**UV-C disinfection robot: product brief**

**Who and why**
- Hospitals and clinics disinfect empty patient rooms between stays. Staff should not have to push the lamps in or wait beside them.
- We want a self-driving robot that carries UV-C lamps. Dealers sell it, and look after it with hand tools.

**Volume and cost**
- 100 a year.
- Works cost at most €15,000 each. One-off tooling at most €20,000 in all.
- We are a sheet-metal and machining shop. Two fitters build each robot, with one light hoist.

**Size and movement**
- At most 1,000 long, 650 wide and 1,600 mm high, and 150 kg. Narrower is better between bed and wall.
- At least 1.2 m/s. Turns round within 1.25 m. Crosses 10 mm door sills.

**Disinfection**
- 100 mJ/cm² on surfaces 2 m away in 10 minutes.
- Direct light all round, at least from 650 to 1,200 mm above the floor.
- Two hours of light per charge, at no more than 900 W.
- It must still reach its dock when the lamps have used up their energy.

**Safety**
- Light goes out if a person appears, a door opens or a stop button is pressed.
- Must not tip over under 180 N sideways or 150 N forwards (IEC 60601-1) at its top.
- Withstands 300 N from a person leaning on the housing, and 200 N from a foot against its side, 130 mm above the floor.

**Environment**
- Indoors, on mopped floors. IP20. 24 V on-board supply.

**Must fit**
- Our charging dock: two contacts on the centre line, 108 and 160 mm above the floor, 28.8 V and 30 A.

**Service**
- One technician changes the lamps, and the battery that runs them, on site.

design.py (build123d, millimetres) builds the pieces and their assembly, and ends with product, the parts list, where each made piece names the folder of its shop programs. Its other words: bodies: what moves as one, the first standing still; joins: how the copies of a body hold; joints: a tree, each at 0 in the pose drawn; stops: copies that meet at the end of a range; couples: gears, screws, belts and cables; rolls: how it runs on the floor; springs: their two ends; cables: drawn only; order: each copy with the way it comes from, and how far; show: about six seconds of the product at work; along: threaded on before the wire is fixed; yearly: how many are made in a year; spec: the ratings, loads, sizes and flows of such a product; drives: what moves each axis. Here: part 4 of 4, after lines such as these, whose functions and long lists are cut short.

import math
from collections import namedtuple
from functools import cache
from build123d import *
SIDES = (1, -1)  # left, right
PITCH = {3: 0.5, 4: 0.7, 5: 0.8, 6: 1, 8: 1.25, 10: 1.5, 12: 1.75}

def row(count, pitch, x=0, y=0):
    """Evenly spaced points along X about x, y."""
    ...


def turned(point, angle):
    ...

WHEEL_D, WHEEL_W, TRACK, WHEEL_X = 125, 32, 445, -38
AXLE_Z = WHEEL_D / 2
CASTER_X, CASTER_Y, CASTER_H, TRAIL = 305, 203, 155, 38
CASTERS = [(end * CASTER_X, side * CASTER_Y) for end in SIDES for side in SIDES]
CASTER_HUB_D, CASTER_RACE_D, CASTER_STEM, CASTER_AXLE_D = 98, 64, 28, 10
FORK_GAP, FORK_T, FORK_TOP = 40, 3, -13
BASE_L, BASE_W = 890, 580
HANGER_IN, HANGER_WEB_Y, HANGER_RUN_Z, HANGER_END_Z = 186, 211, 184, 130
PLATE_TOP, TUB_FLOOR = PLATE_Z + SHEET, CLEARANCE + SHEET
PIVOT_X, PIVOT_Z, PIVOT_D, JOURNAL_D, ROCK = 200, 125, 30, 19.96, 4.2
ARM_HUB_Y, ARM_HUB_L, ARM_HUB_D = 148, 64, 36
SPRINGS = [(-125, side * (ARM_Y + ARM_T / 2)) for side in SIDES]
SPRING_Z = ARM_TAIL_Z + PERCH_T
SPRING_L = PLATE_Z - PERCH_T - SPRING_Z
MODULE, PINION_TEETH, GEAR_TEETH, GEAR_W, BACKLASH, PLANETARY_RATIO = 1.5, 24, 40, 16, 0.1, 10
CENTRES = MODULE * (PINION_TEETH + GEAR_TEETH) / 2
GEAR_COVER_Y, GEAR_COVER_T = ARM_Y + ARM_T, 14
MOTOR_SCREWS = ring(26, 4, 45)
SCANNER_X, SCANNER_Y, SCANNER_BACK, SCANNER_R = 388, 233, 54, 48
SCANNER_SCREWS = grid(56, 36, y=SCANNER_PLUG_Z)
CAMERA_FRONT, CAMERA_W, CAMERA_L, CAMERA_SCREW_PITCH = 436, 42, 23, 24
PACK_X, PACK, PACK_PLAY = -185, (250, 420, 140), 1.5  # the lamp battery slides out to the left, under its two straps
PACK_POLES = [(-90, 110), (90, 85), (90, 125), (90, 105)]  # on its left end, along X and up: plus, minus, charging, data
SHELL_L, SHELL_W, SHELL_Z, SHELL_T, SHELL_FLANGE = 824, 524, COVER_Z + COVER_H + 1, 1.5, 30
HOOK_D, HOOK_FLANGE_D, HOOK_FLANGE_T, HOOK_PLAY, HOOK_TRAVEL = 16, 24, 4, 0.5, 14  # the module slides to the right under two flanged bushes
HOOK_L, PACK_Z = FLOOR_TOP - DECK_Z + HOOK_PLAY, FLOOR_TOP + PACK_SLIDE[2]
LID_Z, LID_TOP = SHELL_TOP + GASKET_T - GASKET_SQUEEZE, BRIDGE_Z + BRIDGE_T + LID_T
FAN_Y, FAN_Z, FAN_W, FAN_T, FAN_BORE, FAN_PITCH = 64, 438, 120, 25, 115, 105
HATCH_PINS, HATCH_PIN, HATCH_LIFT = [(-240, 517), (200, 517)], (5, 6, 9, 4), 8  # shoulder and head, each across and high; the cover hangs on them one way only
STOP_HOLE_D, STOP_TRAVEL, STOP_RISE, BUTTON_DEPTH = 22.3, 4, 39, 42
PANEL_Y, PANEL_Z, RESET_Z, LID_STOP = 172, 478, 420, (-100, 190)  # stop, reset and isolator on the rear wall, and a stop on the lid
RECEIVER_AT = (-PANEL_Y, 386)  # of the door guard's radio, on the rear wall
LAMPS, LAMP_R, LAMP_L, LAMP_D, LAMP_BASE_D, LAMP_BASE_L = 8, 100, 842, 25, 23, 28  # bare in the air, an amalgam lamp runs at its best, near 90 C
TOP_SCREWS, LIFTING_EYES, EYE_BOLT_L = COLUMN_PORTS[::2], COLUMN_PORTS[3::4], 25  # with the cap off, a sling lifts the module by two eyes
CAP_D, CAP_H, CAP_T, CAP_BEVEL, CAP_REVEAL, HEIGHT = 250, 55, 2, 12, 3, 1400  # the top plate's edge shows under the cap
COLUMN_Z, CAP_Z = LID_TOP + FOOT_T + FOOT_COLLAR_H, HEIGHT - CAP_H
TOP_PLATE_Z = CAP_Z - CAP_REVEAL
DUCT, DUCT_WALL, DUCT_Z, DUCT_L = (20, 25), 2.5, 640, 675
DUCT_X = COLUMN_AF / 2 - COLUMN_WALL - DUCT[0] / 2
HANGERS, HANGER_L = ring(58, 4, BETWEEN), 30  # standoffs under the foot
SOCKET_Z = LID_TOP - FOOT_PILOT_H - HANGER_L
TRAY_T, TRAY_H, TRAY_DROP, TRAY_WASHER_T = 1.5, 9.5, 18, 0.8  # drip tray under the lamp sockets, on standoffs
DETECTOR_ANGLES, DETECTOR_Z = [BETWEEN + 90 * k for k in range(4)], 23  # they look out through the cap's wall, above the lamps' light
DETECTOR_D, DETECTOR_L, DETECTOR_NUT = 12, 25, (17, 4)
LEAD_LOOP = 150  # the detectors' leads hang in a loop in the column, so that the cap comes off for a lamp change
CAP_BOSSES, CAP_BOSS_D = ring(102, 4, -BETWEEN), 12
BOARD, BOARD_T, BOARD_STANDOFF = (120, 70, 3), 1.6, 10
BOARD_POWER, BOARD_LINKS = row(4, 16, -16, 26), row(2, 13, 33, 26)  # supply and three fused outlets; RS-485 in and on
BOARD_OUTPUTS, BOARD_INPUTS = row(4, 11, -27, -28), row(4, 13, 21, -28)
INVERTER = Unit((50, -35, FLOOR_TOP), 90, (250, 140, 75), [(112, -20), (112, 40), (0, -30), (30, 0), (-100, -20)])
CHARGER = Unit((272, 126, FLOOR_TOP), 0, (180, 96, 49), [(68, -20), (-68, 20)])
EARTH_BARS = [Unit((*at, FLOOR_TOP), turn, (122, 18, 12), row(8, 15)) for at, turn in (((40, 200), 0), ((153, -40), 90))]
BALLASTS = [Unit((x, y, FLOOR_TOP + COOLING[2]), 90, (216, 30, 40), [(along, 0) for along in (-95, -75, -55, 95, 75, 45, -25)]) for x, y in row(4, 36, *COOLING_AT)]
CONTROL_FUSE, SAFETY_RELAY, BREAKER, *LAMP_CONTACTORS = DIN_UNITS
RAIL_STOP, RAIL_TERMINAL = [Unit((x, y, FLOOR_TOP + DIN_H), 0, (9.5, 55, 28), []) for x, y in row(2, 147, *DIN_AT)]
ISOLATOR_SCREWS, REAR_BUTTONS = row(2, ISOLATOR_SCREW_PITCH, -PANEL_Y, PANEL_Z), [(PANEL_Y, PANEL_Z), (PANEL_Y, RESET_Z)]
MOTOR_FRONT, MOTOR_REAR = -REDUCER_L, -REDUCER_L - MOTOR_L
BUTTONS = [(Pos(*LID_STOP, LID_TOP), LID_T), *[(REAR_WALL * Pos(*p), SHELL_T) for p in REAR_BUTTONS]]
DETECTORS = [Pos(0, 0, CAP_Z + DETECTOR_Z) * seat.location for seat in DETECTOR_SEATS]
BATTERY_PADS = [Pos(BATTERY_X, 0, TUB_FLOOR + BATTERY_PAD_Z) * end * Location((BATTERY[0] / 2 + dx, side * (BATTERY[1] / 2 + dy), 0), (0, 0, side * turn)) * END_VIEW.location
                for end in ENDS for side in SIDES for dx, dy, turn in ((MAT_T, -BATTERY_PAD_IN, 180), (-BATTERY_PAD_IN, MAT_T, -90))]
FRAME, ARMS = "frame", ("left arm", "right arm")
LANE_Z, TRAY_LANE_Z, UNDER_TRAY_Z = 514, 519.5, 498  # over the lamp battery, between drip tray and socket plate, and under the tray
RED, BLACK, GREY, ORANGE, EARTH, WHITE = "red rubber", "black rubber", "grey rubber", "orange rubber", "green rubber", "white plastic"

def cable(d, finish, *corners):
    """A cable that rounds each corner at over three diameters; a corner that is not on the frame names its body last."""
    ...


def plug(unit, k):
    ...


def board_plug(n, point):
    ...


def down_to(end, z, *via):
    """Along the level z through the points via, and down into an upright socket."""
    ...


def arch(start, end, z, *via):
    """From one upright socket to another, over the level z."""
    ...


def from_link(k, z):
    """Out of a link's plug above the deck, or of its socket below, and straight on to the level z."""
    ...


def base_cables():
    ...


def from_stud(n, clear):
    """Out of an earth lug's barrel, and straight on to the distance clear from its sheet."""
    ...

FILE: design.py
def earth_leads():
    frame, shell, cover, lid, tower, cooling = (from_stud(n, clear) for n, clear in enumerate((45, 90, 27, 72, 20, 54)))
    bar, second = ([plug(unit, k) for k in range(len(unit.sockets))] for unit in EARTH_BARS)
    terminal, (_, loop_y, loop_z) = (*RAIL_TERMINAL.at[:2], RAIL_TERMINAL.at[2] + RAIL_TERMINAL.size[2] - 5), cover[1]
    return [
        cable(3, EARTH, *lid, *down_to(bar[0], lid[1][2])),
        cable(3, EARTH, *shell, (*shell[1][:2], LANE_Z - 2), *down_to(bar[1], LANE_Z - 2, (-30, PANEL_Y))),
        cable(3, EARTH, *tower, (-12, *tower[1][1:]), (-12, tower[1][1], UNDER_TRAY_Z), *down_to(bar[2], UNDER_TRAY_Z, (-8, 60), (2, 170))),
        cable(3, EARTH, *arch(plug(INVERTER, 3), bar[3], 450, (-4, 60), (-4, 192))),
        # 640 long, and stowed as a loop along the wall, so that the service cover can be stood on the floor
        cable(3, EARTH, *cover, (345, loop_y, loop_z), (345, loop_y, loop_z + 24), *down_to(bar[4], loop_z + 24, (bar[4][0], loop_y))),
        cable(3, EARTH, *arch(terminal, bar[5], 418, (152, 194), (80, 194))),
        cable(3, EARTH, *frame, *down_to(bar[6], frame[1][2], (161, 100), (161, 200))),
        cable(3, EARTH, *arch(bar[7], second[7], 398, (165, 190), (165, 40))),
        cable(3, EARTH, *cooling, *down_to(second[0], cooling[1][2], (160, -170))),
        *[cable(3, EARTH, *arch(plug(ballast, 6), second[1 + k], 418 + 5 * k)) for k, ballast in enumerate(BALLASTS)],
    ]


def power_cables():
    """From the dock to the lamp battery, and from there by the isolator, the inverter and both contactors to the lamps."""
    plus, minus, charging, _ = ((PACK_X + x, PACK[1] / 2 + 1, PACK_Z + z) for x, z in PACK_POLES)
    isolator_x, side = 32 - SHELL_L / 2, PACK[1] / 2 + 27
    found = [
        cable(8, BLACK, *from_link(3, 450), *down_to(plug(CHARGER, 0), 450)),
        cable(7, BLACK, charging, (charging[0], side, charging[2]), *down_to(plug(CHARGER, 1), charging[2], (196, side))),
        cable(7, RED, plus, (plus[0], side, plus[2]), (-350, side, plus[2]), (-350, PANEL_Y, PANEL_Z - 7), (isolator_x, PANEL_Y, PANEL_Z - 7)),
        cable(7, RED, (isolator_x, PANEL_Y, PANEL_Z + 7), (-358, PANEL_Y, PANEL_Z + 7), (-326, 160, LANE_Z + 6), (-70, 160, LANE_Z + 6), (-50, 122, LANE_Z + 6), (-20, 112, 484), *down_to(plug(INVERTER, 0), 484)),
        cable(7, BLACK, minus, (minus[0], side, minus[2]), (-40, side, minus[2]), (-40, plug(INVERTER, 1)[1], 466), *down_to(plug(INVERTER, 1), 466)),
        cable(7, BLACK, *arch(plug(INVERTER, 2), plug(BREAKER, 0), 460)),
        cable(5, BLACK, *arch(plug(BREAKER, 1), plug(LAMP_CONTACTORS[0], 0), 462)),
        cable(5, BLACK, *arch(plug(LAMP_CONTACTORS[0], 2), plug(LAMP_CONTACTORS[1], 0), 470)),
        cable(7, BLACK, *arch(plug(LAMP_CONTACTORS[1], 2), plug(BALLASTS[0], 0), 458, (168, 150), (168, -80))),
        *[cable(5, BLACK, *arch(plug(first, 1), plug(second, 0), 428)) for first, second in zip(BALLASTS, BALLASTS[1:])],
    ]
    for k, angle in enumerate((0, 45, -45, 90, -90, 135, -135, 180)):
        lamp, drop, level = turned((LAMP_R, 0), angle), turned((22, 0), angle), UNDER_TRAY_Z - 5 - 4 * k
        found.append(cable(4, WHITE, (*lamp, SOCKET_Z + 3), (*lamp, TRAY_LANE_Z), (*drop, TRAY_LANE_Z), (*drop, level), *down_to(plug(BALLASTS[3 - k // 2], 4 - k % 2), level)))
    return found


def control_cables():
    power, links, outputs, inputs = ([board_plug(1, p) for p in group] for group in (BOARD_POWER, BOARD_LINKS, BOARD_OUTPUTS, BOARD_INPUTS))
    gauge, wall = (PACK_X + PACK_POLES[3][0], PACK[1] / 2 + 1, PACK_Z + PACK_POLES[3][1]), -SHELL_L / 2
    receiver = (wall + BUTTON_DEPTH - 4, -RECEIVER_AT[0], RECEIVER_AT[1])
    found = [
        cable(3, RED, *arch(plug(INVERTER, 0), plug(CONTROL_FUSE, 0), 456)),
        cable(3, BLACK, *arch(plug(INVERTER, 1), plug(CONTROL_FUSE, 1), 452)),
        cable(4, GREY, *arch(plug(CONTROL_FUSE, 2), power[0], 494, (60, 192), (300, 192))),
        cable(4, GREY, gauge, (gauge[0], 228, gauge[2]), (-20, 228, gauge[2]), (20, 222, 500), *down_to(links[1], 500, (links[1][0], 222))),
        cable(6, GREY, *from_link(0, 504), *down_to(plug(SAFETY_RELAY, 11), 504)),
        cable(4, GREY, *from_link(1, 440), *down_to(power[1], 440, (316, 80), (316, 0))),
        cable(4, GREY, *from_link(2, 434), *down_to(links[0], 434, (300, 60))),
        *[cable(4, GREY, *arch(plug(SAFETY_RELAY, 5 + 3 * k), plug(contactor, 1), 450 + 28 * k)) for k, contactor in enumerate(LAMP_CONTACTORS)],
        cable(4, GREY, receiver, (-326, *receiver[1:]), (-326, 130, 440), (-326, 130, LANE_Z - 4), *down_to(plug(SAFETY_RELAY, 3), LANE_Z - 4, (-20, 134))),
        cable(3, GREY, *arch(outputs[2], plug(BALLASTS[3], 2), 425)),
        cable(3, GREY, *arch(outputs[3], plug(INVERTER, 4), 465, (310, -60))),
        *[cable(3, GREY, *arch(plug(first, 2), plug(second, 2), 420)) for first, second in zip(BALLASTS, BALLASTS[1:])],
        *[cable(2.5, GREY, *arch(plug(ballast, 5), socket, 430 - 4 * k)) for k, (ballast, socket) in enumerate(zip(BALLASTS, inputs))],
        cable(4, GREY, (*LID_STOP, LID_TOP - BUTTON_DEPTH + 4), *down_to(plug(SAFETY_RELAY, 10), 507, LID_STOP)),
    ]
    for k, side in enumerate(SIDES):
        fan, button = (wall + SHELL_T + FAN_T, side * FAN_Y, FAN_Z), (wall + BUTTON_DEPTH - 4, -PANEL_Y, REAR_BUTTONS[k][1])
        rise, lane, level = -345 + 8 * k, 150 - 8 * k, LANE_Z + 4 * k
        found += [
            cable(3, BLACK, fan, (-362, *fan[1:]), (-362, fan[1], level), *down_to(outputs[k], level, (-352, -150), (350, -150))),
            cable(4, GREY, button, (rise, *button[1:]), (rise, button[1], LANE_Z - 4), *down_to(plug(SAFETY_RELAY, 9 - 3 * k), LANE_Z - 4, (rise, lane), (0, lane))),
        ]
    for k, (detector, (y, _)) in enumerate(zip(DETECTORS, row(4, 3.6))):
        socket, inside = (tuple((detector * Pos(0, 0, -depth)).position) for depth in (DETECTOR_L - 4, 60))
        mouth = TOP_PLATE_Z - 9
        loop = [(10, y, inside[2]), (10, y, mouth - LEAD_LOOP), (36, y, mouth - LEAD_LOOP), (36, y, mouth)]
        found.append(cable(3, WHITE, socket, inside, *loop, (DUCT_X, y, mouth), (DUCT_X, y, DUCT_Z - 20),
                           (y, y, DUCT_Z - 50), (y, y, UNDER_TRAY_Z), *down_to(plug(SAFETY_RELAY, (0, 4, 1, 2)[k]), UNDER_TRAY_Z, (30 + 1.5 * y, 75))))
    return found


# The parts list

def made(name, material, finish, folder=None):
    return {name: {"folder": folder or name.lower().replace(" ", "_"), "material": material, "finish": finish}}


def bought(name, what, finish=None, material=None, grams=None, **more):
    entry = {"bought": what, "finish": finish, "material": material, "grams": grams, **more}
    return {name: {word: value for word, value in entry.items() if value is not None}}


def thread(d, start, end, male=False, pitch=None):
    return {"male": male, "d": d, "pitch": pitch or PITCH[d], "from": start, "to": end}


def axial(d, start, end, male=False, pitch=None, points=((0, 0),)):
    return [thread(d, [x, y, start], [x, y, end], male, pitch) for x, y in points]


STEEL, SHEET_ALU, BAR_ALU = "mild steel S235", "aluminium 5052-H32", "aluminium 6061-T6"
CHASSIS_GREY, BODY_WHITE, COVER_WHITE, GLOW = "#77787a paint", "#f1f1f1 paint", "#f7f7f9 plastic", "#8ffbf2 plastic"
GEAR_MOTOR = "brushless gear motor 24 V 200 W 3500 rpm with planetary gearbox 10:1, spring-applied brake 1 N m and encoder 1024 lines"
CASTER = "swivel castor with stem M12 x 28, wheel 125 x 32 polyurethane, ball bearings, 100 kg"
END_WASHER = "shaft end washer 32 x 4 for a countersunk screw M6, hardened and blackened"
SCANNER = "safety laser scanner 270 degrees, 24 V 8 W"
STOP = "metal emergency stop button 22 mm, 40 mm head, twist release, 2 NC, plug-in type"
RUBBER_FOOT = "rubber foot 38 x 25, screw hole M6, 36 kg"
RESET = "push button 22 mm, momentary, flush, 1 NO, plug-in type"
# A screw without a lock nut is set with medium threadlocker, unless it goes into or clamps plastic, or carries current
FASTENERS = {
    "Buffer nut": "ISO7040 M8", "Pivot screw": "ISO10642 M6x20", "Dowel": "ISO2338 5x20", "Case screw": "ISO4762 M5x30", "Arm screw": "ISO4762 M6x20", "Shield screw": "ISO4762 M4x12",
    "Wheel screw": "ISO10642 M6x20", "Motor screw": "ISO4762 M5x16", "Stem washer": "ISO7089 M12", "Stem nut": "ISO7040 M12", "Deck post screw": "ISO4762 M8x20",
    "Deck screw": "ISO7380 M8x20", "Cover post screw": "ISO4762 M5x12", "Cover screw": "ISO7380 M5x12", "Hanger screw": "ISO4762 M4x8", "Skirt screw": "ISO7380 M4x45",
    "Contact screw": "ISO4762 M5x30", "Sonar screw": "ISO7380 M4x20", "Guard insert": "INSERT M4x8", "Guard screw": "ISO4762 M4x10", "Diffuser screw": "ISO7380 M4x6",
    "Scanner screw": "ISO4762 M5x10", "Bracket screw": "ISO4762 M5x12", "Camera screw": "ISO4762 M3x8", "Strap screw": "ISO4762 M5x10", "Base unit screw": "ISO4762 M4x6",
    "Board screw": "ISO4762 M3x8", "Module washer": "ISO7089 M10", "Module bolt": "ISO4762 M10x25", "Rubber foot screw": "ISO4762 M6x10", "Earth stud": "STUD M5x12", "Earth nut": "ISO7040 M5", "Module unit screw": "ISO4762 M4x6",
    "Ballast screw": "ISO4762 M4x10", "Shell screw": "ISO7380 M4x10", "Fan screw": "TAPPING 5.5x19", "Clinch nut": "CLINCH M4", "Panel screw": "ISO7380 M4x8",
    "Bridge screw": "ISO10642 M6x16", "Tower screw": "ISO7380 M5x16", "Column screw": "ISO4762 M8x35", "Tray screw": "ISO4762 M4x10", "Tray washer": "NYLON M4",
    "Socket screw": "ISO4762 M3x8", "Top plate screw": "ISO4762 M8x20", "Clip screw": "ISO4762 M4x6", "Cap screw": "ISO7380 M4x12",
    "Cover bearing outer ring": "BEARING 6003", "Cover bearing inner ring": "BEARING 6003", "Wheel bearing outer ring": "BEARING 6004", "Wheel bearing inner ring": "BEARING 6004",
}
PIECES = [
    *[made(name, STEEL, CHASSIS_GREY) for name in ("Tub", "Side wall", "Battery stop", "Chassis plate", "Deck", "Module floor", "Runner", "Frame post", "Frame rail", "Cross tube", "Shell boss", "Bridge boss")],
    *[made(name, "structural steel S355", CHASSIS_GREY) for name in ("Pivot shaft", "Outrigger", "Outrigger pad")],
    *[made(name, "structural steel S355", "#262628 paint") for name in ("Arm plate", "Arm hub", "Caster pad", "Spring seat")],
    made("Traction spring", "spring steel", "zinc steel"),
    *[made(name, STEEL, "zinc steel") for name in ("Scanner seat", "Camera bracket", "Switch panel", "Battery strap", "Pack strap", "Pack stop", "Motor shield")],
    *[made(name, "structural steel S355", "zinc steel") for name in ("Skirt hanger", "Hook bush")],
    *[made(name, BAR_ALU, "aluminium") for name in ("Gear cover", "Gear case", "Deck post", "Cover post", "Tower foot")],
    *[made(name, SHEET_ALU, "aluminium") for name in ("Bridge plate", "Cooling plate", "Socket plate", "Drip tray", "Top plate")],
    *[made(name, "alloy steel 42CrMo4", "bright steel") for name in ("Wheel shaft", "Wheel gear", "Pinion")],
    *[made(name, "ABS", COVER_WHITE) for name in ("Top cover", "Side skirt", "Front skirt", "Rear skirt")],
    *[made(name, SHEET_ALU, BODY_WHITE) for name in ("Front shell", "Rear shell", "Service cover", "Lid", "Cap")],

    *[made(name, "PC", GLOW) for name in ("Side diffuser", "End diffuser")],
    *[made(name, "foam", "#3c3c3e rubber") for name in ("Battery mat", "Pack mat", "Long gasket", "Short gasket")],  # soft closed-cell EPDM
    made("Cap boss", BAR_ALU, BODY_WHITE),
    made("Wheel hub", BAR_ALU, "#3a3a3d anodised aluminium"),
    made("Tyre", "rubber NR", "#3f7fd6 rubber"),
    made("Skirt block", "acetal (POM)", "black plastic"),
    made("Charging contact", "brass C360", "nickel"),
    made("Corner guard", "ASA", "#2c2c2e plastic"),
    made("Column", "aluminium 6063-T6", "#9a9a9d anodised aluminium"),
    made("Cable duct", "PVC", "light grey plastic"),
    made("Lamp clip", "stainless steel 304", "stainless steel"),
    made("Control board", "FR4", "green"),
    *[bought(name, what) for name, what in FASTENERS.items()],
    bought("Buffer", "polyurethane stop buffer 30 x 30, 95 Shore A, with stud M8 x 20", "black rubber", "polyurethane rubber", 45, threads=axial(8, 0, 20, True)),
    bought("Buffer washer", "extra large washer DIN 440 R, 9 x 28 x 3", "zinc steel", "zinc steel", 13),
    bought("Pivot bush", "flanged composite bush 20 x 23 x 16.5, flange 30", "tin-plated steel", "mild steel strip with sintered bronze and PTFE lining", 16),
    *[bought(name, END_WASHER, "blackened steel", "steel C45", 23) for name in ("Pivot washer", "Wheel washer")],
    bought("Cover washer", "large or penny washer ISO7093 M5, 15 x 1, zinc steel", "zinc steel", "zinc steel", 1.2),
    bought("Shaft seal", "rotary shaft seal 20 x 35 x 7, type A, nbr", "black rubber", "rubber", 10),
    bought("Key", "parallel key DIN6885 A 5 x 5 x 14, steel C45", "bright steel", "steel C45", 2.5),
    bought("Wheel key", "parallel key DIN6885 A 5 x 5 x 20, steel C45", "bright steel", "steel C45", 3.7),
    bought("Support ring", "support ring DIN 988 S 17 x 24 x 1.5, hardened", "bright steel", "spring steel", 2.6),
    bought("Shim", "shim ring 17 x 22 x 1", "bright steel", "spring steel", 1),
    bought("Circlip", "shaft circlip DIN 471 14 x 1, groove 13.4 x 1.1", "blackened spring steel", "spring steel", 1, flexible=True),
    bought("Reducer housing", GEAR_MOTOR, "bright steel", "steel", 520, threads=axial(5, 0, -10, points=MOTOR_SCREWS)),
    bought("Reducer output", GEAR_MOTOR, "bright steel", "hardened steel", 190),
    bought("Reducer sun", GEAR_MOTOR, "bright steel", "hardened steel", 10),
    bought("Motor stator", GEAR_MOTOR, "black paint", "steel", 850),
    bought("Motor rotor", GEAR_MOTOR, "bright steel", "steel", 260),
    bought("Brake body", GEAR_MOTOR, "zinc steel", "steel", 305),
    bought("Brake disc", GEAR_MOTOR, "black", "steel", 25),
    bought("Encoder head", GEAR_MOTOR, "black plastic", "PBT-GF30", 25),
    bought("Encoder ring", GEAR_MOTOR, "bright steel", "steel", 10),
    bought("Caster stem", CASTER, "zinc steel", "zinc steel", 190, threads=axial(12, 1, CASTER_STEM, True)),
    bought("Caster fork", CASTER, "#9aa0a8 paint", "zinc steel", 400),
    bought("Caster axle nut", CASTER, "#d5dd55 paint", "zinc steel", 10),
    bought("Caster hub", CASTER, "#38383b plastic", "PA6", 230),
    bought("Caster tread", CASTER, "#7b7e86 rubber", "polyurethane rubber", 170),
    bought("Weld nut", "hexagon weld nut DIN 929 M10", CHASSIS_GREY, STEEL, 11, threads=axial(10, 0, 8)),
    bought("Small weld nut", "hexagon weld nut DIN 929 M5", CHASSIS_GREY, STEEL, 2.1, threads=axial(5, 0, 4)),
    bought("Contact sleeve", "spacer sleeve 8 x 5.3 x 20, brass", "nickel", "brass", 5),
    bought("Ring lug", "ring terminal M5, 90 degrees, 4 to 6 mm2", "tin-plated copper", "copper", 2),
    bought("Earth lug", "ring terminal M5, 90 degrees, 2.5 mm2, green and yellow", "tin-plated copper", "copper", 2),
    bought("Earth lock washer", "toothed lock washer DIN 6798 A 5.3", "zinc steel", "spring steel", 0.25),
    bought("Sonar", "ultrasonic range sensor, twin transducer, 5 V", "#404042 plastic", "ABS", 15),
    bought("Side sonar", "ultrasonic range sensor in a case, 5 V", "#303032 plastic", "ABS", 40),
    bought("Rocker switch", "snap-in rocker switch 21 x 15 for a 3 mm panel, 24 V 6 A", "black plastic", "PA6", 6),
    bought("Base isolator", "snap-in rocker circuit breaker for a 3 mm panel, 32 V DC 50 A", "red plastic", "PA6", 65),
    bought("Blanking plug", "snap-in blanking plug 21 x 15 for a 3 mm panel", "black plastic", "PA6", 2),
    bought("Pilot lamp", "snap-in LED pilot lamp 12 mm, 24 V 0.3 W", "#d8f56a plastic", "PC", 6),
    bought("Side LED tape", "self-adhesive LED tape 5 mm, 24 V 4 W", WHITE, "polyimide", 12),
    bought("End LED tape", "self-adhesive LED tape 5 mm, 24 V 2 W", WHITE, "polyimide", 6),
    bought("Scanner body", SCANNER, "yellow paint", "aluminium", 950, threads=[thread(5, [-SCANNER_BACK, y, PLATE_TOP + z], [9 - SCANNER_BACK, y, PLATE_TOP + z]) for y, z in SCANNER_SCREWS]),
    bought("Scanner window", SCANNER, "#0c0e12 plastic", "PC", 170),
    bought("Scanner cap", SCANNER, "#424245 plastic", "PC", 80),
    bought("Camera", "depth camera, USB 3, 5 V 2 W", "#141416 plastic", "aluminium", 60, threads=axial(3, 0, 6, points=row(2, CAMERA_SCREW_PITCH))),
    bought("Base battery", "lithium iron phosphate battery 24 V 40 Ah with protection board, thermistor and CAN gauge", "#23262b plastic", "ABS", 9000),
    bought("Battery pad", "self-adhesive EPDM foam pad 25 x 25 x 10", "#3c3c3e rubber", "foam", 0.7),
    bought("Riser grommet", "split snap-in cable bushing for a 40 mm hole, 3 mm panel", "black plastic", "PA6", 2, flexible=True),
    bought("Link socket", "circular panel socket M12, front mount; one each A 8-pole, A 4-pole, B 5-pole, and L 4-pole 16 A a pole", "nickel", "brass", 21, threads=axial(16, 0, -15, True, 1.5) + axial(12, 4, -5, pitch=1)),
    bought("Link nut", "lock nut M16 x 1.5", "nickel", "brass", 2.8, threads=axial(16, 0, 3, pitch=1.5)),
    bought("Link plug", "circular cable plug M12, straight, coded as its socket", "black plastic", "PA6", 23, threads=axial(12, 4, -4.5, True, 1)),
    bought("Charging socket", "keyed two-pole panel socket 22 mm for a cable charger, 32 V DC 30 A", "black plastic", "PA6", 25, threads=axial(22, -0.5, -14, True, 1.5)),
    bought("Rubber foot", RUBBER_FOOT, "black rubber", "rubber", 27.15),
    bought("Rubber foot washer", RUBBER_FOOT, "zinc steel", "zinc steel", 1.05),
    bought("Lead bushing", "split snap-in cable bushing for a 12 mm hole, 3 mm panel", "black plastic", "PA6", 0.6, flexible=True),
    bought("Motor controller", "two-channel brushless motor controller 24 V, 2 x 30 A, CAN", "#2d3f66 paint", "aluminium", 700),
    bought("Drive contactor", "DC contactor 24 V 60 A with mirror contact, coil 24 V 3 W", "black plastic", "PBT-GF30", 280),
    bought("Precharge resistor", "wirewound resistor 47 ohm 25 W in an aluminium case", "aluminium", "aluminium", 25),
    bought("Main fuse block", "distribution block with back-up fuse 80 A, off-delay relay 15 A and three self-resetting branch fuses 7.5 A", "black plastic", "PBT-GF30", 180),
    bought("Charge diode", "ideal-diode battery isolator 24 V 40 A with two inputs and two fused outputs", "#2d3f66 paint", "aluminium", 90),
    bought("Brake release relay", "relay module 24 V 2 A, three changeover contacts, with two diode-coupled supplies", "light grey plastic", "PA6", 70),
    bought("Computer", "fanless computer 24 V 35 W", "#55585e paint", "aluminium", 1200),
    bought("Router", "wireless router 24 V 5 W", "#33363a paint", "aluminium", 250),
    bought("Safety controller", "safety controller 24 V 5 W with two encoder inputs", "yellow plastic", "PC", 450),
    bought("Board standoff", "hexagon standoff M3 x 10, male-female, brass", "brass", "brass", 2, threads=axial(3, 0, -6, True) + axial(3, BOARD_STANDOFF, 2)),
    bought("Plate standoff", "hexagon standoff M4 x 30, male-female, brass", "brass", "brass", 10, threads=axial(4, 0, -8, True) + axial(4, HANGER_L, HANGER_L - 10)),
    bought("Tray standoff", "hexagon standoff M4 x 18, male-female, brass", "brass", "brass", 6, threads=axial(4, 0, -10, True) + axial(4, TRAY_DROP, TRAY_DROP - 10)),
    bought("Cover pin", "shoulder screw 5 x 6, M4, 12.9", "blackened steel", "alloy steel 12.9", 3.4, threads=axial(4, 0, -8, True)),
    bought("Pack slide", "self-adhesive polyester slide strip 25 x 1 x 480", WHITE, "PET", 16),
    bought("Lamp battery", "lithium iron phosphate battery 24 V 100 Ah with protection board, thermistor and RS-485 gauge", "#2b4a78 paint", "steel", 21000),
    bought("Inverter", "sine inverter 24 V to 230 V 1500 W with remote input", "#3a6fb0 paint", "aluminium", 3000),
    bought("Charger", "isolated DC-DC battery charger 24 V to 28.8 V 20 A with output fuse", "#2a2a2c paint", "aluminium", 1300),
    bought("Earth bar", "earth terminal bar, eight ways", "brass", "brass", 120),
    bought("Ballast", "electronic ballast 230 V for two UV lamps of 87 W, with earth terminal, enable input and lamp-on contact", "white paint", "aluminium", 380),
    bought("DIN rail", "top-hat rail 35 x 7.5 x 180", "zinc steel", "zinc steel", 60),
    bought("Rail stop", "snap-on end stop for a 35 mm rail", "light grey plastic", "PA6", 8),
    bought("Rail terminal", "earth terminal that clamps to a 35 mm rail, 10 mm2", "green plastic", "PA6", 25),
    bought("Control fuse", "rail fuse holder, one pole and neutral, with fuse 5 A", "light grey plastic", "PA6", 70),
    bought("Lamp contactor", "two-pole rail contactor 230 V 20 A with mirror contact, coil 24 V 3 W", "light grey plastic", "PA6", 170),
    bought("Safety relay", "configurable safety relay 24 V 4 W, twenty inputs and four safety outputs", "yellow plastic", "PA6", 240),
    bought("Breaker", "residual current breaker with overload protection 230 V 6 A 30 mA", "light grey plastic", "PA6", 170),
    bought("Fan", "axial fan 120 x 120 x 25, 24 V 4 W, 135 m3/h", "black plastic", "PBT-GF30", 170),
    bought("Screen holder", "holder 120 x 120 for a snap-on dust screen", "black plastic", "ABS", 12),
    bought("Dust screen", "snap-on dust screen 120 x 120 with washable mesh", "black plastic", "ABS", 15),
    bought("Stop button body", STOP, "yellow paint", "aluminium", 60, threads=axial(22, -0.5, -14, True, 1.5)),
    bought("Stop button head", STOP, "red paint", "aluminium", 45),
    bought("Reset button body", RESET, "black plastic", "PA6", 30, threads=axial(22, -0.5, -14, True, 1.5)),
    bought("Reset button head", RESET, "blue plastic", "PC", 2),
    bought("Door guard receiver", "two-channel safety radio receiver 22 mm, 24 V 1 W, sold with its door sensor", "black plastic", "PA6", 40, threads=axial(22, -0.5, -14, True, 1.5)),
    bought("Stop button nut", "lock nut M22 x 1.5", "grey plastic", "PA6", 4, threads=axial(22, 0, 5, pitch=1.5)),
    bought("Isolator", "battery isolator switch with overload trip, 32 V DC 63 A", "black plastic", "PA6", 110),
    bought("Lamp socket", "ceramic lamp socket G10q", "white ceramic", "ceramic", 25),
    bought("Lamp grommet", "silicone grommet for a 30 mm hole, 30 x 26, 4 mm panel", "light grey rubber", "silicone", 3, flexible=True),
    bought("Foot grommet", "silicone lip grommet for a 27 mm hole, 7 mm panel", "light grey rubber", "silicone", 2, flexible=True),
    bought("Foot O-ring", "O-ring 250 x 2, EPDM", "black rubber", "rubber EPDM", 3),
    bought("Screw seal", "bonded seal M5, 5.7 x 10 x 1, stainless steel and EPDM", "stainless steel", "stainless steel", 0.4),
    bought("Tray collar", "snap-in sealing collar for a 70 mm hole, 1.5 mm panel", "black rubber", "rubber EPDM", 9, flexible=True),
    bought("Eye bolt", "eye bolt as DIN 580 M8 with a thread 25 long, 140 kg", "zinc steel", "forged steel C15E", 52, threads=axial(8, 0, -EYE_BOLT_L, True)),
    bought("Lamp", "amalgam UV-C lamp 87 W, 254 nm, ozone-free, 25 x 842, G10q", GLOW, "glass", 190),
    bought("Lamp pad", "self-adhesive extra soft silicone sponge pad 14 x 8", "light grey rubber", "silicone foam", 0.3),
    bought("Person detector", "passive infrared motion sensor M12, 110 degrees, 10 m, 24 V, two NC outputs", "#f1f1f1 plastic", "PBT-GF30", 12, threads=axial(DETECTOR_D, 0, -DETECTOR_L, True, 1)),
    bought("Detector nut", "lock nut M12 x 1", "nickel", "brass", 4, threads=axial(DETECTOR_D, 0, DETECTOR_NUT[1], pitch=1)),
]


# Bodies, joints and the order of assembly; copy 1 is on the left, copy 2 on the right

def some(name, last, first=1):
    return [f"{name}-{k}" for k in range(first, last + 1)]


def share(name, count, n):
    """The n-th set of count copies."""
    return some(name, count * n, count * (n - 1) + 1)


def numbered(n, *names):
    return [f"{name}-{n}" for name in names]


def put(names, way=(0, 0, 1), travel=40):
    return {"put": [names] if isinstance(names, str) else names, "from": list(way), "travel": travel}


def from_both_sides(*names):
    return [put(f"{name}-{n}", (0, side, 0)) for name in names for n, side in zip(NAMES, SIDES)]


def group(name, first, *steps):
    return {"group": name, "steps": [{"put": [first]}, *steps]}


ABOVE, BELOW, AHEAD, ASTERN = (0, 0, 1), (0, 0, -1), (1, 0, 0), (-1, 0, 0)
NAMES = {1: "left", 2: "right"}
CASTER_NAMES = {1: "front left", 2: "front right", 3: "rear left", 4: "rear right"}
MOTOR_FIXED = ("Reducer housing", "Motor stator", "Brake body", "Encoder head")
MOTOR_TURNING = ("Motor rotor", "Reducer sun", "Brake disc", "Encoder ring")
CASTER_PARTS = ("Caster stem", "Caster fork", "Caster axle nut", "Caster hub", "Caster tread")
bodies, joints, couples, stops, drives, joins, springs = {FRAME: ["Tub-1"]}, [], [], [], [], [], []

for n, side in zip(NAMES, SIDES):
    arm, wheel, pinion, rotor = (f"{NAMES[n]} {body}" for body in ("arm", "wheel", "pinion", "rotor"))
    bodies[arm] = [*numbered(n, "Arm plate", "Arm hub", "Caster pad", "Spring seat", "Pivot bush", "Gear cover", "Gear case", "Cover bearing outer ring", "Wheel bearing outer ring", "Shaft seal", "Caster stem", "Stem washer", "Stem nut", "Motor shield", *MOTOR_FIXED),
                   f"Pivot bush-{n + 2}", *share("Dowel", 2, n), *share("Case screw", 4, n), *share("Arm screw", 4, n), *share("Shield screw", 2, n), *share("Motor screw", 4, n)]
    bodies[wheel] = numbered(n, "Wheel shaft", "Cover bearing inner ring", "Wheel bearing inner ring", "Key", "Shim", "Wheel gear", "Support ring", "Wheel key", "Wheel hub", "Tyre", "Wheel washer", "Wheel screw")
    bodies[pinion], bodies[rotor] = numbered(n, "Reducer output", "Pinion", "Circlip"), numbered(n, *MOTOR_TURNING)
    joints += [  # the rocker has no drive: the floor sets it, between its buffers
        {"name": f"{NAMES[n]} rocker", "type": "hinge", "on": FRAME, "moves": arm, "at": [PIVOT_X, side * (ARM_HUB_Y + ARM_HUB_L / 2), PIVOT_Z], "axis": [0, 1, 0], "range": [-ROCK, ROCK], "holds_by": "load"},
        {"name": wheel, "type": "hinge", "on": arm, "moves": wheel, "at": [WHEEL_X, side * TRACK / 2, AXLE_Z], "axis": [0, 1, 0]},
        *[{"name": body, "type": "hinge", "on": arm, "moves": body, "at": [WHEEL_X, side * y, AXLE_Z + CENTRES], "axis": [0, 1, 0]} for body, y in ((pinion, GEAR_COVER_Y), (rotor, GEAR_COVER_Y + MOTOR_FRONT))],
    ]
    stops += [{"joint": f"{NAMES[n]} rocker", "at": at, "between": [f"Arm plate-{n}", buffer]} for at, buffer in zip((-ROCK, ROCK), share("Buffer", 2, n))]
    springs.append({"copy": f"Traction spring-{n}", "from": [arm, [*SPRINGS[n - 1], SPRING_Z]], "to": [FRAME, [*SPRINGS[n - 1], SPRING_Z + SPRING_L]]})
    couples += [{"follows": pinion, "drive": wheel, "ratio": -GEAR_TEETH / PINION_TEETH, "between": numbered(n, "Pinion", "Wheel gear")},
                {"follows": rotor, "drive": pinion, "ratio": PLANETARY_RATIO, "between": numbered(n, "Reducer sun", "Reducer output"), "unit": True}]
    # 0.55 N m rated and 1.1 N m peak at 3500 rpm, through 16.7:1 at 85 per cent
    drives.append({"joint": wheel, "by": numbered(n, "Motor stator", "Motor rotor"), "rated": 7.5, "peak": 15, "speed": 1260, "brake": True})
    # Bushes and seals come oversize and are drawn as pressed in
    joins += [[*numbered(n, *pair), how] for *pair, how in (
        ("Arm hub", "Arm plate", "weld"), ("Caster pad", "Arm plate", "weld"), ("Spring seat", "Arm plate", "weld"), ("Pivot bush", "Arm hub", "press"),
        ("Shaft seal", "Gear case", "press"), ("Cover bearing inner ring", "Wheel shaft", "press"), ("Wheel bearing inner ring", "Wheel shaft", "press"),
        ("Tyre", "Wheel hub", "overmould"), ("Circlip", "Reducer output", "snap"), ("Side LED tape", "Side diffuser", "glue"), ("End LED tape", "End diffuser", "glue"))]
    joins += [[f"Pivot bush-{n + 2}", f"Arm hub-{n}", "press"], *[[dowel, f"Gear cover-{n}", "press"] for dowel in share("Dowel", 2, n)]]
    joins += [[f"Side wall-{n}", other, "weld"] for other in ("Tub-1", "Pivot shaft-1", "Chassis plate-1", f"Outrigger pad-{n}")] + [[f"Spring seat-{n + 2}", "Chassis plate-1", "weld"]]
    joins += [[rib, other, "weld"] for rib in share("Outrigger", 2, n) for other in (f"Side wall-{n}", "Chassis plate-1", f"Outrigger pad-{n}")]
    joins += [[f"Runner-{n}", "Module floor-1", "weld"], [f"Pilot lamp-{n}", "Chassis plate-1", "snap"], [*numbered(n, "Blanking plug", "Side wall"), "snap"], [f"Rocker switch-{n}", "Switch panel-1", "snap"]]
    joins += [[*numbered(n, "Dust screen", "Screen holder"), "snap"]]
    joins += [[hanger, f"Side skirt-{n}", "glue"] for hanger in share("Skirt hanger", 2, n)]
    joins += [[insert, f"Corner guard-{n}", "press"] for insert in share("Guard insert", 2, n)]  # they are melted in with a hot iron
    joins += [[sonar, ("Front skirt-1", "Rear skirt-1")[n - 1], "glue"] for sonar in share("Sonar", 2, n)]
    joins += [[post, other, "weld"] for post in share("Frame post", 2, n) for other in ("Module floor-1", f"Frame rail-{3 - n}")] + [[f"Cross tube-{n}", rail, "weld"] for rail in some("Frame rail", 2)]
    joins += [[boss, f"Frame rail-{n}", "weld"] for boss in share("Shell boss", 3, n)] + [[f"Bridge boss-{k}", f"Cross tube-{3 - n}", "weld"] for k in (n, n + 2)]
    joins += [[pad, f"Battery stop-{n}", "glue"] for pad in share("Battery pad", 4, n)]
    joins += [[f"Battery stop-{n}", "Tub-1", "weld"], [*numbered(n, "Pack mat", "Pack stop"), "glue"], [f"Pack slide-{n}", "Module floor-1", "glue"]]
    joins += [[f"Long gasket-{n}", ("Rear shell-1", "Front shell-1")[n - 1], "glue"], [f"Short gasket-{n}", ("Front shell-1", "Rear shell-1")[n - 1], "glue"]]

for name, head, (seat, _) in zip(("lid stop button", "rear stop button", "reset button"), (*some("Stop button head", 2), "Reset button head-1"), BUTTONS):
    bodies[name] = [head]
    joints.append({"name": name, "type": "slide", "on": FRAME, "moves": name, "at": [round(v, 2) for v in seat.position], "axis": [round(-v) for v in Plane(seat).z_dir], "range": [0, STOP_TRAVEL]})

for (n, name), (x, y) in zip(CASTER_NAMES.items(), CASTERS):
    bodies[f"{name} fork"], bodies[f"{name} caster"] = numbered(n, "Caster fork", "Caster axle nut"), numbered(n, "Caster hub", "Caster tread")
    joints += [{"name": f"{name} swivel", "type": "hinge", "on": ARMS[n - 1] if x > 0 else FRAME, "moves": f"{name} fork", "at": [x, y, CASTER_H + FORK_TOP], "axis": [0, 0, 1]},
               {"name": f"{name} caster", "type": "hinge", "on": f"{name} fork", "moves": f"{name} caster", "at": [x - TRAIL, y, AXLE_Z], "axis": [0, 1, 0]}]
    joins += [[f"Weld nut-{n}", "Deck-1", "weld"], [f"Cap boss-{n}", "Cap-1", "weld"]]

RAIL_UNITS, RAIL_ENDS = ["Control fuse-1", *some("Lamp contactor", 2), "Safety relay-1", "Breaker-1"], ["Rail stop-1", "Rail terminal-1"]
EARTHED = ("Module floor-1", "Rear shell-1", "Service cover-1", "Lid-1", "Socket plate-1", "Cooling plate-1")
joins += [[f"Earth stud-{n}", panel, "press"] for n, panel in enumerate(EARTHED, 1)] + [[clinch, "Rear shell-1", "press"] for clinch in some("Clinch nut", 10)]
joins += [[panel, small, "weld"] for small, panel in zip(some("Small weld nut", 20), 12 * ["Chassis plate-1"] + 8 * ["Module floor-1"])]
joins += [["Cable duct-1", "Column-1", "glue"]]  # acrylic tape along its back
joins += [["Front shell-1", "Rear shell-1", "weld"], ["Riser grommet-1", "Chassis plate-1", "snap"], ["Tray collar-1", "Drip tray-1", "snap"], ["Battery mat-1", "Tub-1", "glue"], ["Base isolator-1", "Switch panel-1", "snap"],
          *[[unit, "DIN rail-1", "snap"] for unit in RAIL_UNITS + RAIL_ENDS], *[[bushing, panel, "snap"] for bushing, panel in zip(some("Lead bushing", 5), 2 * ["Tub-1"] + 3 * ["Chassis plate-1"])]]
for n in range(1, LAMPS + 1):
    joins += [[f"Lamp grommet-{n}", "Top plate-1", "snap"], [f"Foot grommet-{n}", "Tower foot-1", "snap"], [*numbered(n, "Lamp pad", "Lamp clip"), "glue"]]
    joins += [[*numbered(n, "Lamp", "Lamp socket"), "press"]]  # the socket's contact springs grip the pins, and the lamp pulls out by hand


def earth_steps(n, inward):
    """A stud is pressed in from outside; washer, lug and nut follow from inside."""
    return [put(f"Earth stud-{n}", [-v for v in inward], 15), *[put(f"{piece}-{n}", inward, 15) for piece in ("Earth lock washer", "Earth lug", "Earth nut")]]


def arm_steps(n, side):
    out, back, name = (0, side, 0), (0, -side, 0), NAMES[n]
    one = lambda piece: f"{piece}-{n}"
    return [
        group(f"{name} shaft", one("Wheel shaft"), put(one("Key"), (-side, 0, 0), 10), put(one("Wheel gear"), back), put(one("Shim"), back),
              put(numbered(n, "Cover bearing inner ring", "Cover bearing outer ring"), back), put(numbered(n, "Wheel bearing inner ring", "Wheel bearing outer ring"), out, 50)),
        group(f"{name} case", one("Gear case"), put(one("Shaft seal"), back, 50)),
        # The gears are packed with grease; liquid sealant closes the case's joint and the motor's flange
        group(f"{name} gearbox", one("Gear cover"), put(share("Dowel", 2, n), out),
              put(numbered(n, "Reducer output", *MOTOR_FIXED, *MOTOR_TURNING), back), put(share("Motor screw", 4, n), out), put(one("Pinion"), out), put(one("Circlip"), out),
              put(f"@{name} shaft", out), put(f"@{name} case", out, 70), put(share("Case screw", 4, n), out)),
        group(f"{name} wheel", one("Wheel hub"), put(one("Tyre"), out)),
        group(f"{name} arm", one("Arm plate"), put(one("Arm hub"), out), put(one("Caster pad"), out), put(one("Spring seat")), put(one("Pivot bush"), back), put(f"Pivot bush-{n + 2}", out),
              put(f"@{name} gearbox", out, 170), put(share("Arm screw", 4, n), back), put(one("Motor shield"), back, 110), put(share("Shield screw", 2, n), out), put(one("Support ring"), out), put(one("Wheel key"), (-side, 0, 0), 10),
              put(f"@{name} wheel", out), put(one("Wheel washer"), out), put(one("Wheel screw"), out), put(numbered(n, *CASTER_PARTS), BELOW), put(one("Stem washer")), put(one("Stem nut"))),
        put(f"@{name} arm", out, 280), put(one("Pivot washer"), out), put(one("Pivot screw"), out),
        put(one("Traction spring"), out, 140),  # drawn short in a spring compressor, it passes between its seats
    ]


def light_steps(n, way):
    """The lights of the right side and the front, or turned end for end of the left and the rear."""
    return [
        group(f"side light {n}", f"Side diffuser-{n}", put(f"Side LED tape-{n}", (way, 0, 0), 690)), {"put": [f"@side light {n}"], "path": [[0, 0, -6], [0, -way * 70, 0]]}, put(share("Diffuser screw", 4, n), BELOW),
        group(f"end light {n}", f"End diffuser-{n}", put(f"End LED tape-{n}", (0, way, 0), 370)), put(f"@end light {n}", (0, way, 0), 480), put(share("Diffuser screw", 2, n + 4), BELOW),
    ]


def trim_steps(n, way):
    """Guard, skirts and scanner of the right side and the front, or turned end for end of the left and the rear."""
    one, end = lambda piece: f"{piece}-{n}", (way, 0, 0)
    back = (-way * math.sqrt(0.5), -way * math.sqrt(0.5), 0)
    contacts = [put(some("Charging contact", 2), AHEAD), put(some("Contact sleeve", 2), ASTERN), put(some("Ring lug", 2), ASTERN), put(some("Contact screw", 2), ASTERN)] if n == 1 else []
    block = [group("front block", one("Skirt block"), *contacts), put("@front block", end)] if contacts else [put(one("Skirt block"), end)]
    return [
        group(f"guard {n}", one("Corner guard"), put(share("Guard insert", 2, n))), {"put": [f"@guard {n}"], "path": [[0, 0, -20], [way * 90, -way * 90, 0]]}, put(share("Guard screw", 2, n)),
        group(f"side skirt {n}", one("Side skirt"), put(share("Skirt hanger", 2, n), (0, way, 0))), {"put": [f"@side skirt {n}"], "path": [[0, 0, -46], [0, -way * 130, 0]]}, put(share("Hanger screw", 4, n), BELOW),
        *block, group(f"end skirt {n}", ("Front skirt-1", "Rear skirt-1")[n - 1], put(share("Sonar", 2, n), (-way, 0, 0))), put(f"@end skirt {n}", end, 50), put(share("Skirt screw", 4, n), end, 50),
        group(f"scanner {n}", one("Scanner seat"), put(numbered(n, "Scanner body", "Scanner window", "Scanner cap"), [-v for v in back]), put(share("Scanner screw", 4, n), back)),
    ]


# Each weldment is coated, with its journals, threads and earth points masked, before anything but nuts and studs is fitted to it
order = [
    {"put": ["Tub-1"]}, put(some("Battery stop", 2)), *from_both_sides("Side wall"), put("Pivot shaft-1", (0, 1, 0), 320),
    *[put(share("Outrigger", 2, n), (0, side, 0)) for n, side in zip(NAMES, SIDES)], *from_both_sides("Outrigger pad"),
    group("chassis plate", "Chassis plate-1", put(some("Small weld nut", 12) + some("Spring seat", 4, 3), BELOW)), put("@chassis plate"),
    put(some("Buffer washer", 4), BELOW), put(some("Buffer", 4), BELOW), put(some("Buffer nut", 4)), put(some("Pilot lamp", 2), BELOW), put("Riser grommet-1"), put(some("Lead bushing", 2), AHEAD), put(some("Lead bushing", 5, 3)),
    put(some("Deck post", 4) + some("Cover post", 6)), put(some("Deck post screw", 4) + some("Cover post screw", 6), BELOW),
    *from_both_sides("Blanking plug", "Side sonar", "Sonar screw"),
    *[step for n, side in zip((3, 4), SIDES) for step in (put(numbered(n, *CASTER_PARTS), BELOW), *[{"put": [piece], "path": [[0, 0, 28], [0, side * 100, 0]]} for piece in numbered(n, "Stem washer", "Stem nut")])],
    *light_steps(1, 1), *light_steps(2, -1), *arm_steps(1, 1), *arm_steps(2, -1), *trim_steps(1, 1), *trim_steps(2, -1),
    put("@scanner 1", ABOVE, 90), put("@scanner 2", ABOVE, 90),
    group("cameras", "Camera bracket-1", put(some("Camera", 2), AHEAD), put(some("Camera screw", 4), ASTERN)), put("@cameras"),
    group("switches", "Switch panel-1", put([*some("Rocker switch", 2), "Base isolator-1", "Charging socket-1"], ASTERN, 50), put("Stop button nut-5", AHEAD)), put("@switches"), put(some("Bracket screw", 8)),
    {"put": ["Motor controller-1"], "path": [[0, 0, 3], [60, 0, 0], [0, 0, 200]]},
    put([*some("Drive contactor", 2), "Main fuse block-1", "Charge diode-1", "Precharge resistor-1", "Computer-1", "Router-1", "Safety controller-1", "Brake release relay-1"], ABOVE, 200), put(some("Base unit screw", 28), ABOVE, 200),
    put(some("Board standoff", 4)), put("Control board-1"), put(some("Board screw", 4)),
    put("Battery mat-1", ABOVE, 200), *[{"put": [f"Battery pad-{n}"], "path": [[round(15 * v) for v in Plane(pad).z_dir], [0, 0, 200]]} for n, pad in enumerate(BATTERY_PADS, 1)],
    put("Base battery-1", ABOVE, 200), put(some("Battery strap", 2)), put(some("Strap screw", 4)),
    group("deck", "Deck-1", put(some("Weld nut", 4), BELOW), put(some("Link socket", 4)), put(some("Link nut", 4), BELOW)), put("@deck"), put(some("Deck screw", 4)), put("Top cover-1", ABOVE, 130), put(some("Cover washer", 6)), put(some("Cover screw", 6)),
    put(some("Hook bush", 2)), put(some("Module bolt", 4, 3)),
    group("module frame", "Module floor-1", put(some("Runner", 2) + some("Small weld nut", 20, 13), BELOW), put(some("Frame post", 4)), put(some("Frame rail", 2)), put(some("Cross tube", 2)),
          put(some("Shell boss", 6) + some("Bridge boss", 4)), *earth_steps(1, ABOVE), put(some("Pack slide", 2)),
          *[put(numbered(n, "Rubber foot", "Rubber foot washer"), BELOW) for n in range(1, 5)], put(some("Rubber foot screw", 4), BELOW),  # to 1 N m only
          put("Pack strap-1", (0, 1, 0), 140), put("Pack strap-2", (0, -1, 0), 140), put(some("Strap screw", 8, 5)),
          group("far stop", "Pack stop-2", put("Pack mat-2", (0, 1, 0))), put("@far stop"), put(share("Strap screw", 2, 6))),
    {"put": ["@module frame"], "path": [[0, HOOK_TRAVEL, 0], [0, 0, 40]]}, put(some("Module washer", 2)), put(some("Module bolt", 2)), put(some("Link plug", 4), ABOVE, 15),
    group("rail", "DIN rail-1", put(RAIL_UNITS), put(RAIL_ENDS)),
    *[{"put": [piece], "path": [[0, 0, 15], [0, 440, 0]]} for piece in ("Inverter-1", "@rail")],
    group("cooling plate", "Cooling plate-1", *earth_steps(6, ABOVE)), put("@cooling plate", ABOVE, 200),
    put(["Charger-1", *some("Earth bar", 2)], ABOVE, 200), put(some("Module unit screw", 14), ABOVE, 200), put(some("Ballast", 4), ABOVE, 200), put(some("Ballast screw", 8)),
    put(some("Board standoff", 8, 5)), put("Control board-2"), put(some("Board screw", 8, 5)),
    group("shell", "Rear shell-1", put("Front shell-1", (0.7, -0.7, 0)), put(some("Clinch nut", 2), AHEAD), put(some("Clinch nut", 10, 3), (0, -1, 0)), *earth_steps(2, AHEAD), put(some("Cover pin", 2), (0, 1, 0)),
          put(some("Fan", 2), AHEAD), put(some("Screen holder", 2), ASTERN), put(some("Fan screw", 8), ASTERN), put(some("Dust screen", 2), ASTERN), put("Door guard receiver-1", ASTERN, 50),
          put(numbered(2, "Stop button body", "Stop button head"), ASTERN, 50), put(numbered(1, "Reset button body", "Reset button head"), ASTERN, 50), put(some("Stop button nut", 4, 2), AHEAD, 50),
          put("Isolator-1", ASTERN), put(some("Panel screw", 2), ASTERN)),
    put("@shell", ABOVE, 230), put(some("Shell screw", 6)), put(some("Long gasket", 2)), put(some("Short gasket", 2)), put("Bridge plate-1"), put(some("Bridge screw", 4)),
    group("lid", "Lid-1", *earth_steps(4, BELOW), put(numbered(1, "Stop button body", "Stop button head"), ABOVE, 50), put("Stop button nut-1", BELOW, 50)), put("@lid", ABOVE, 50),
    group("sockets", "Socket plate-1", *earth_steps(5, ABOVE), put(some("Lamp socket", LAMPS)), put(some("Socket screw", 2 * LAMPS))),
    group("tray", "Drip tray-1", put("Tray collar-1")),
    # The column is bedded on the foot in sealant; the tower's leads hang out of the tray's collar, and go first into the lid's hole
    group("tower", "Column-1", put("Cable duct-1", ABOVE, 720), put("Tower foot-1", BELOW), put(some("Column screw", LAMPS), BELOW), put(some("Foot grommet", LAMPS)), put(some("Plate standoff", 4), BELOW),
          put("@sockets", BELOW), put(some("Tray standoff", 4), BELOW), put("@tray", BELOW), put(some("Tray washer", 4), BELOW), put(some("Tray screw", 4), BELOW), put("Foot O-ring-1", BELOW, 80)),
    put("@tower", ABOVE, 80), put(some("Screw seal", LAMPS)), put(some("Tower screw", LAMPS)),
    group("top plate", "Top plate-1", put(some("Lamp grommet", LAMPS))), put("@top plate"), put(some("Top plate screw", 4)), put(some("Eye bolt", 2)), put(some("Lamp", LAMPS), ABOVE, 850),
    *[step for n in range(1, LAMPS + 1) for step in (group(f"clip {n}", f"Lamp clip-{n}", put(f"Lamp pad-{n}", BELOW, 10)), put(f"@clip {n}"))], put(some("Clip screw", LAMPS)),
    group("cap", "Cap-1", put(some("Cap boss", 4), BELOW, 60),
          *[put(f"{piece}-{n}", turned((way, 0, 0), angle), 30) for n, angle in enumerate(DETECTOR_ANGLES, 1) for piece, way in zip(("Person detector", "Detector nut"), SIDES)]),
    put("@cap", ABOVE, 70), *[{"put": [f"Cap screw-{n}"], "path": [[0, 0, -20], [round(x), round(y), 0]]} for n, (x, y) in enumerate(CAP_BOSSES, 1)],
    put("Lamp battery-1", (0, 1, 0), 490), group("near stop", "Pack stop-1", put("Pack mat-1", (0, -1, 0))), put("@near stop", (0, 1, 0), 60), put(share("Strap screw", 2, 5), ABOVE, 15),
    group("service cover", "Service cover-1", *earth_steps(3, (0, -1, 0))), {"put": ["@service cover"], "path": [[0, 0, HATCH_LIFT], [0, 40, 0]]}, put(some("Panel screw", 8, 3), (0, 1, 0)),
]

SWIVELS = [f"{name} swivel" for name in CASTER_NAMES.values()]

product = {
    "name": "UV-C disinfection robot",
    "yearly": 100,
    "pieces": {name: entry for piece in PIECES for name, entry in piece.items()},
    "bodies": bodies,
    "joins": joins,
    "joints": joints,
    "stops": stops,
    "couples": couples,
    "springs": springs,
    "drives": drives,
    "rolls": {"along": [1, 0, 0], "wheels": [*[[f"{name} wheel", f"Tyre-{n}"] for n, name in NAMES.items()], *[[f"{name} caster", f"Caster tread-{n}"] for n, name in CASTER_NAMES.items()]]},
    # Base, 24 V 40 Ah battery, 6 mm2: its only power lead goes to the 50 A isolator on the rear panel, then to the distribution block; its gauge reports to the computer
    #   the on and off switch works the block's relay, which warns the computer and 30 s later cuts two of the branches; the contactors fall with them, so nothing draws current when off
    #   two contactors in series, then the motor controller (2 x 30 A); the first charges it through 47 ohms (0.6 A), and the second bridges these 1 s later
    #   each motor takes 10 A rated and 20 A peak by an orange cable; its encoder has a grey one to the motor controller and another to the safety controller
    #   safety controller (7.5 A branch, 2.5 A): it feeds and reads both scanners, switches their fields by the wheels' speed and way, trips on overspeed,
    #   lifts both brakes (0.4 A each) through the release relay, holds each contactor and reads its mirror contact by a four-core lead, and feeds the module's safety relay, so the robot drives home with a flat lamp battery
    #   release relay: the brake release switch pulls it in, and it lifts both brakes past the safety controller, whose drives its third contact bars;
    #   diodes feed it from the block's third branch and from the lamp battery, so either battery frees the wheels, with the base off, flat or tripped
    #   control board (7.5 A branch, 2.4 A): outputs 1 and 2 feed the pilot lamps, 3 and 4 the LED tapes; its inputs read the skirt sonars at 5 V
    #   its outlets feed the router and the computer (cameras, side sonars, CAN to the motor controller, RS-485 to both boards)
    #   the dock (28.8 V 30 A, 6 mm2) and the socket for a cable charger (30 A, 4 mm2) feed the charge diode, so contacts and pins are dead when free; one output feeds the block and the base battery, the other the module's charger (20 A, 5 h)
    # Four plugged links join base and module: stop loop, brake supply, data, and charging on two poles each way
    # Module, 24 V 100 Ah battery, 10 mm2: the 63 A isolator, then the inverter (36 A), whose neutral is tied to the earth bars; there is no mains cord
    #   floor, shell, lid, service cover, tower, rail, cooling plate and each ballast have their own 2.5 mm2 lead to the bars
    #   230 V 3.4 A passes the residual current breaker and two contactors in series to four ballasts, each with two four-core lamp leads
    #   safety relay, by the eight-core link from the safety controller: two channels each from both stop buttons, the door guard's receiver and the four person detectors; a cut lead, a dead sensor or a lost radio link reads as a person
    #   the detectors count only at standstill, which the safety controller reports from both encoders: from 5 s after each halt, and for 30 s before the lamps strike
    #   the scanners and the door guard count always; the guard's sensor is hung at the room's door, and like the dock is no part of the robot
    #   a stop button drops lamp contactors, drive contactors and brakes until the reset button is pressed; a person or an opened door drops the lamp contactors until the operator starts again
    #   each lamp contactor has its own output, and its mirror contact comes back by the same four-core lead: a welded one bars the next start
    #   control board (5 A fuse, after the isolator): outlet 1 is the brake supply; outputs 1 and 2 run the fans, 3 enables the ballasts, 4 wakes the inverter; its inputs read the ballasts' lamp-on contacts
    #   its buzzer sounds before the lamps strike, and it drops the ballasts if it loses the link, which runs on from it to the battery's gauge
    # The other plugs, and the ties that hold each run every 150 mm, are left undrawn
    "cables": base_cables() + power_cables() + control_cables() + earth_leads(),
    "order": order,
    "show": [
        {"move": {"roll": 700}, "seconds": 1.8},
        {"light": True, "seconds": 1.6},
        {"move": {swivel: 180 for swivel in SWIVELS}, "seconds": 0.8},
        {"move": {"roll": 0}, "seconds": 1.8},
    ],
    "spec": {
        "size": [BASE_L, BASE_W, HEIGHT],
        "grams": 139000,
        "volts": 24, "watts": 900, "ip": 20, "run_hours": 2,
        "loads": [  # the sideways push, which tips the robot if its castors are swung inwards, the forward push of IEC 60601-1, a person leaning on the lid, and a foot against a skirt
            {"on": "Cap-1", "newtons": 180, "way": [0, 1, 0], "at": [0, -CAP_D / 2, CAP_Z + CAP_H / 2]},
            {"on": "Cap-1", "newtons": 150, "way": [1, 0, 0], "at": [-CAP_D / 2, 0, CAP_Z + CAP_H / 2]},
            {"on": "Lid-1", "newtons": 300, "way": [0, 0, -1], "at": [260, 0, LID_TOP]},
            {"on": "Side skirt-1", "newtons": 200, "way": [0, 1, 0], "at": [0, -BASE_W / 2, HANGER_END_Z]},
        ],
    },
}
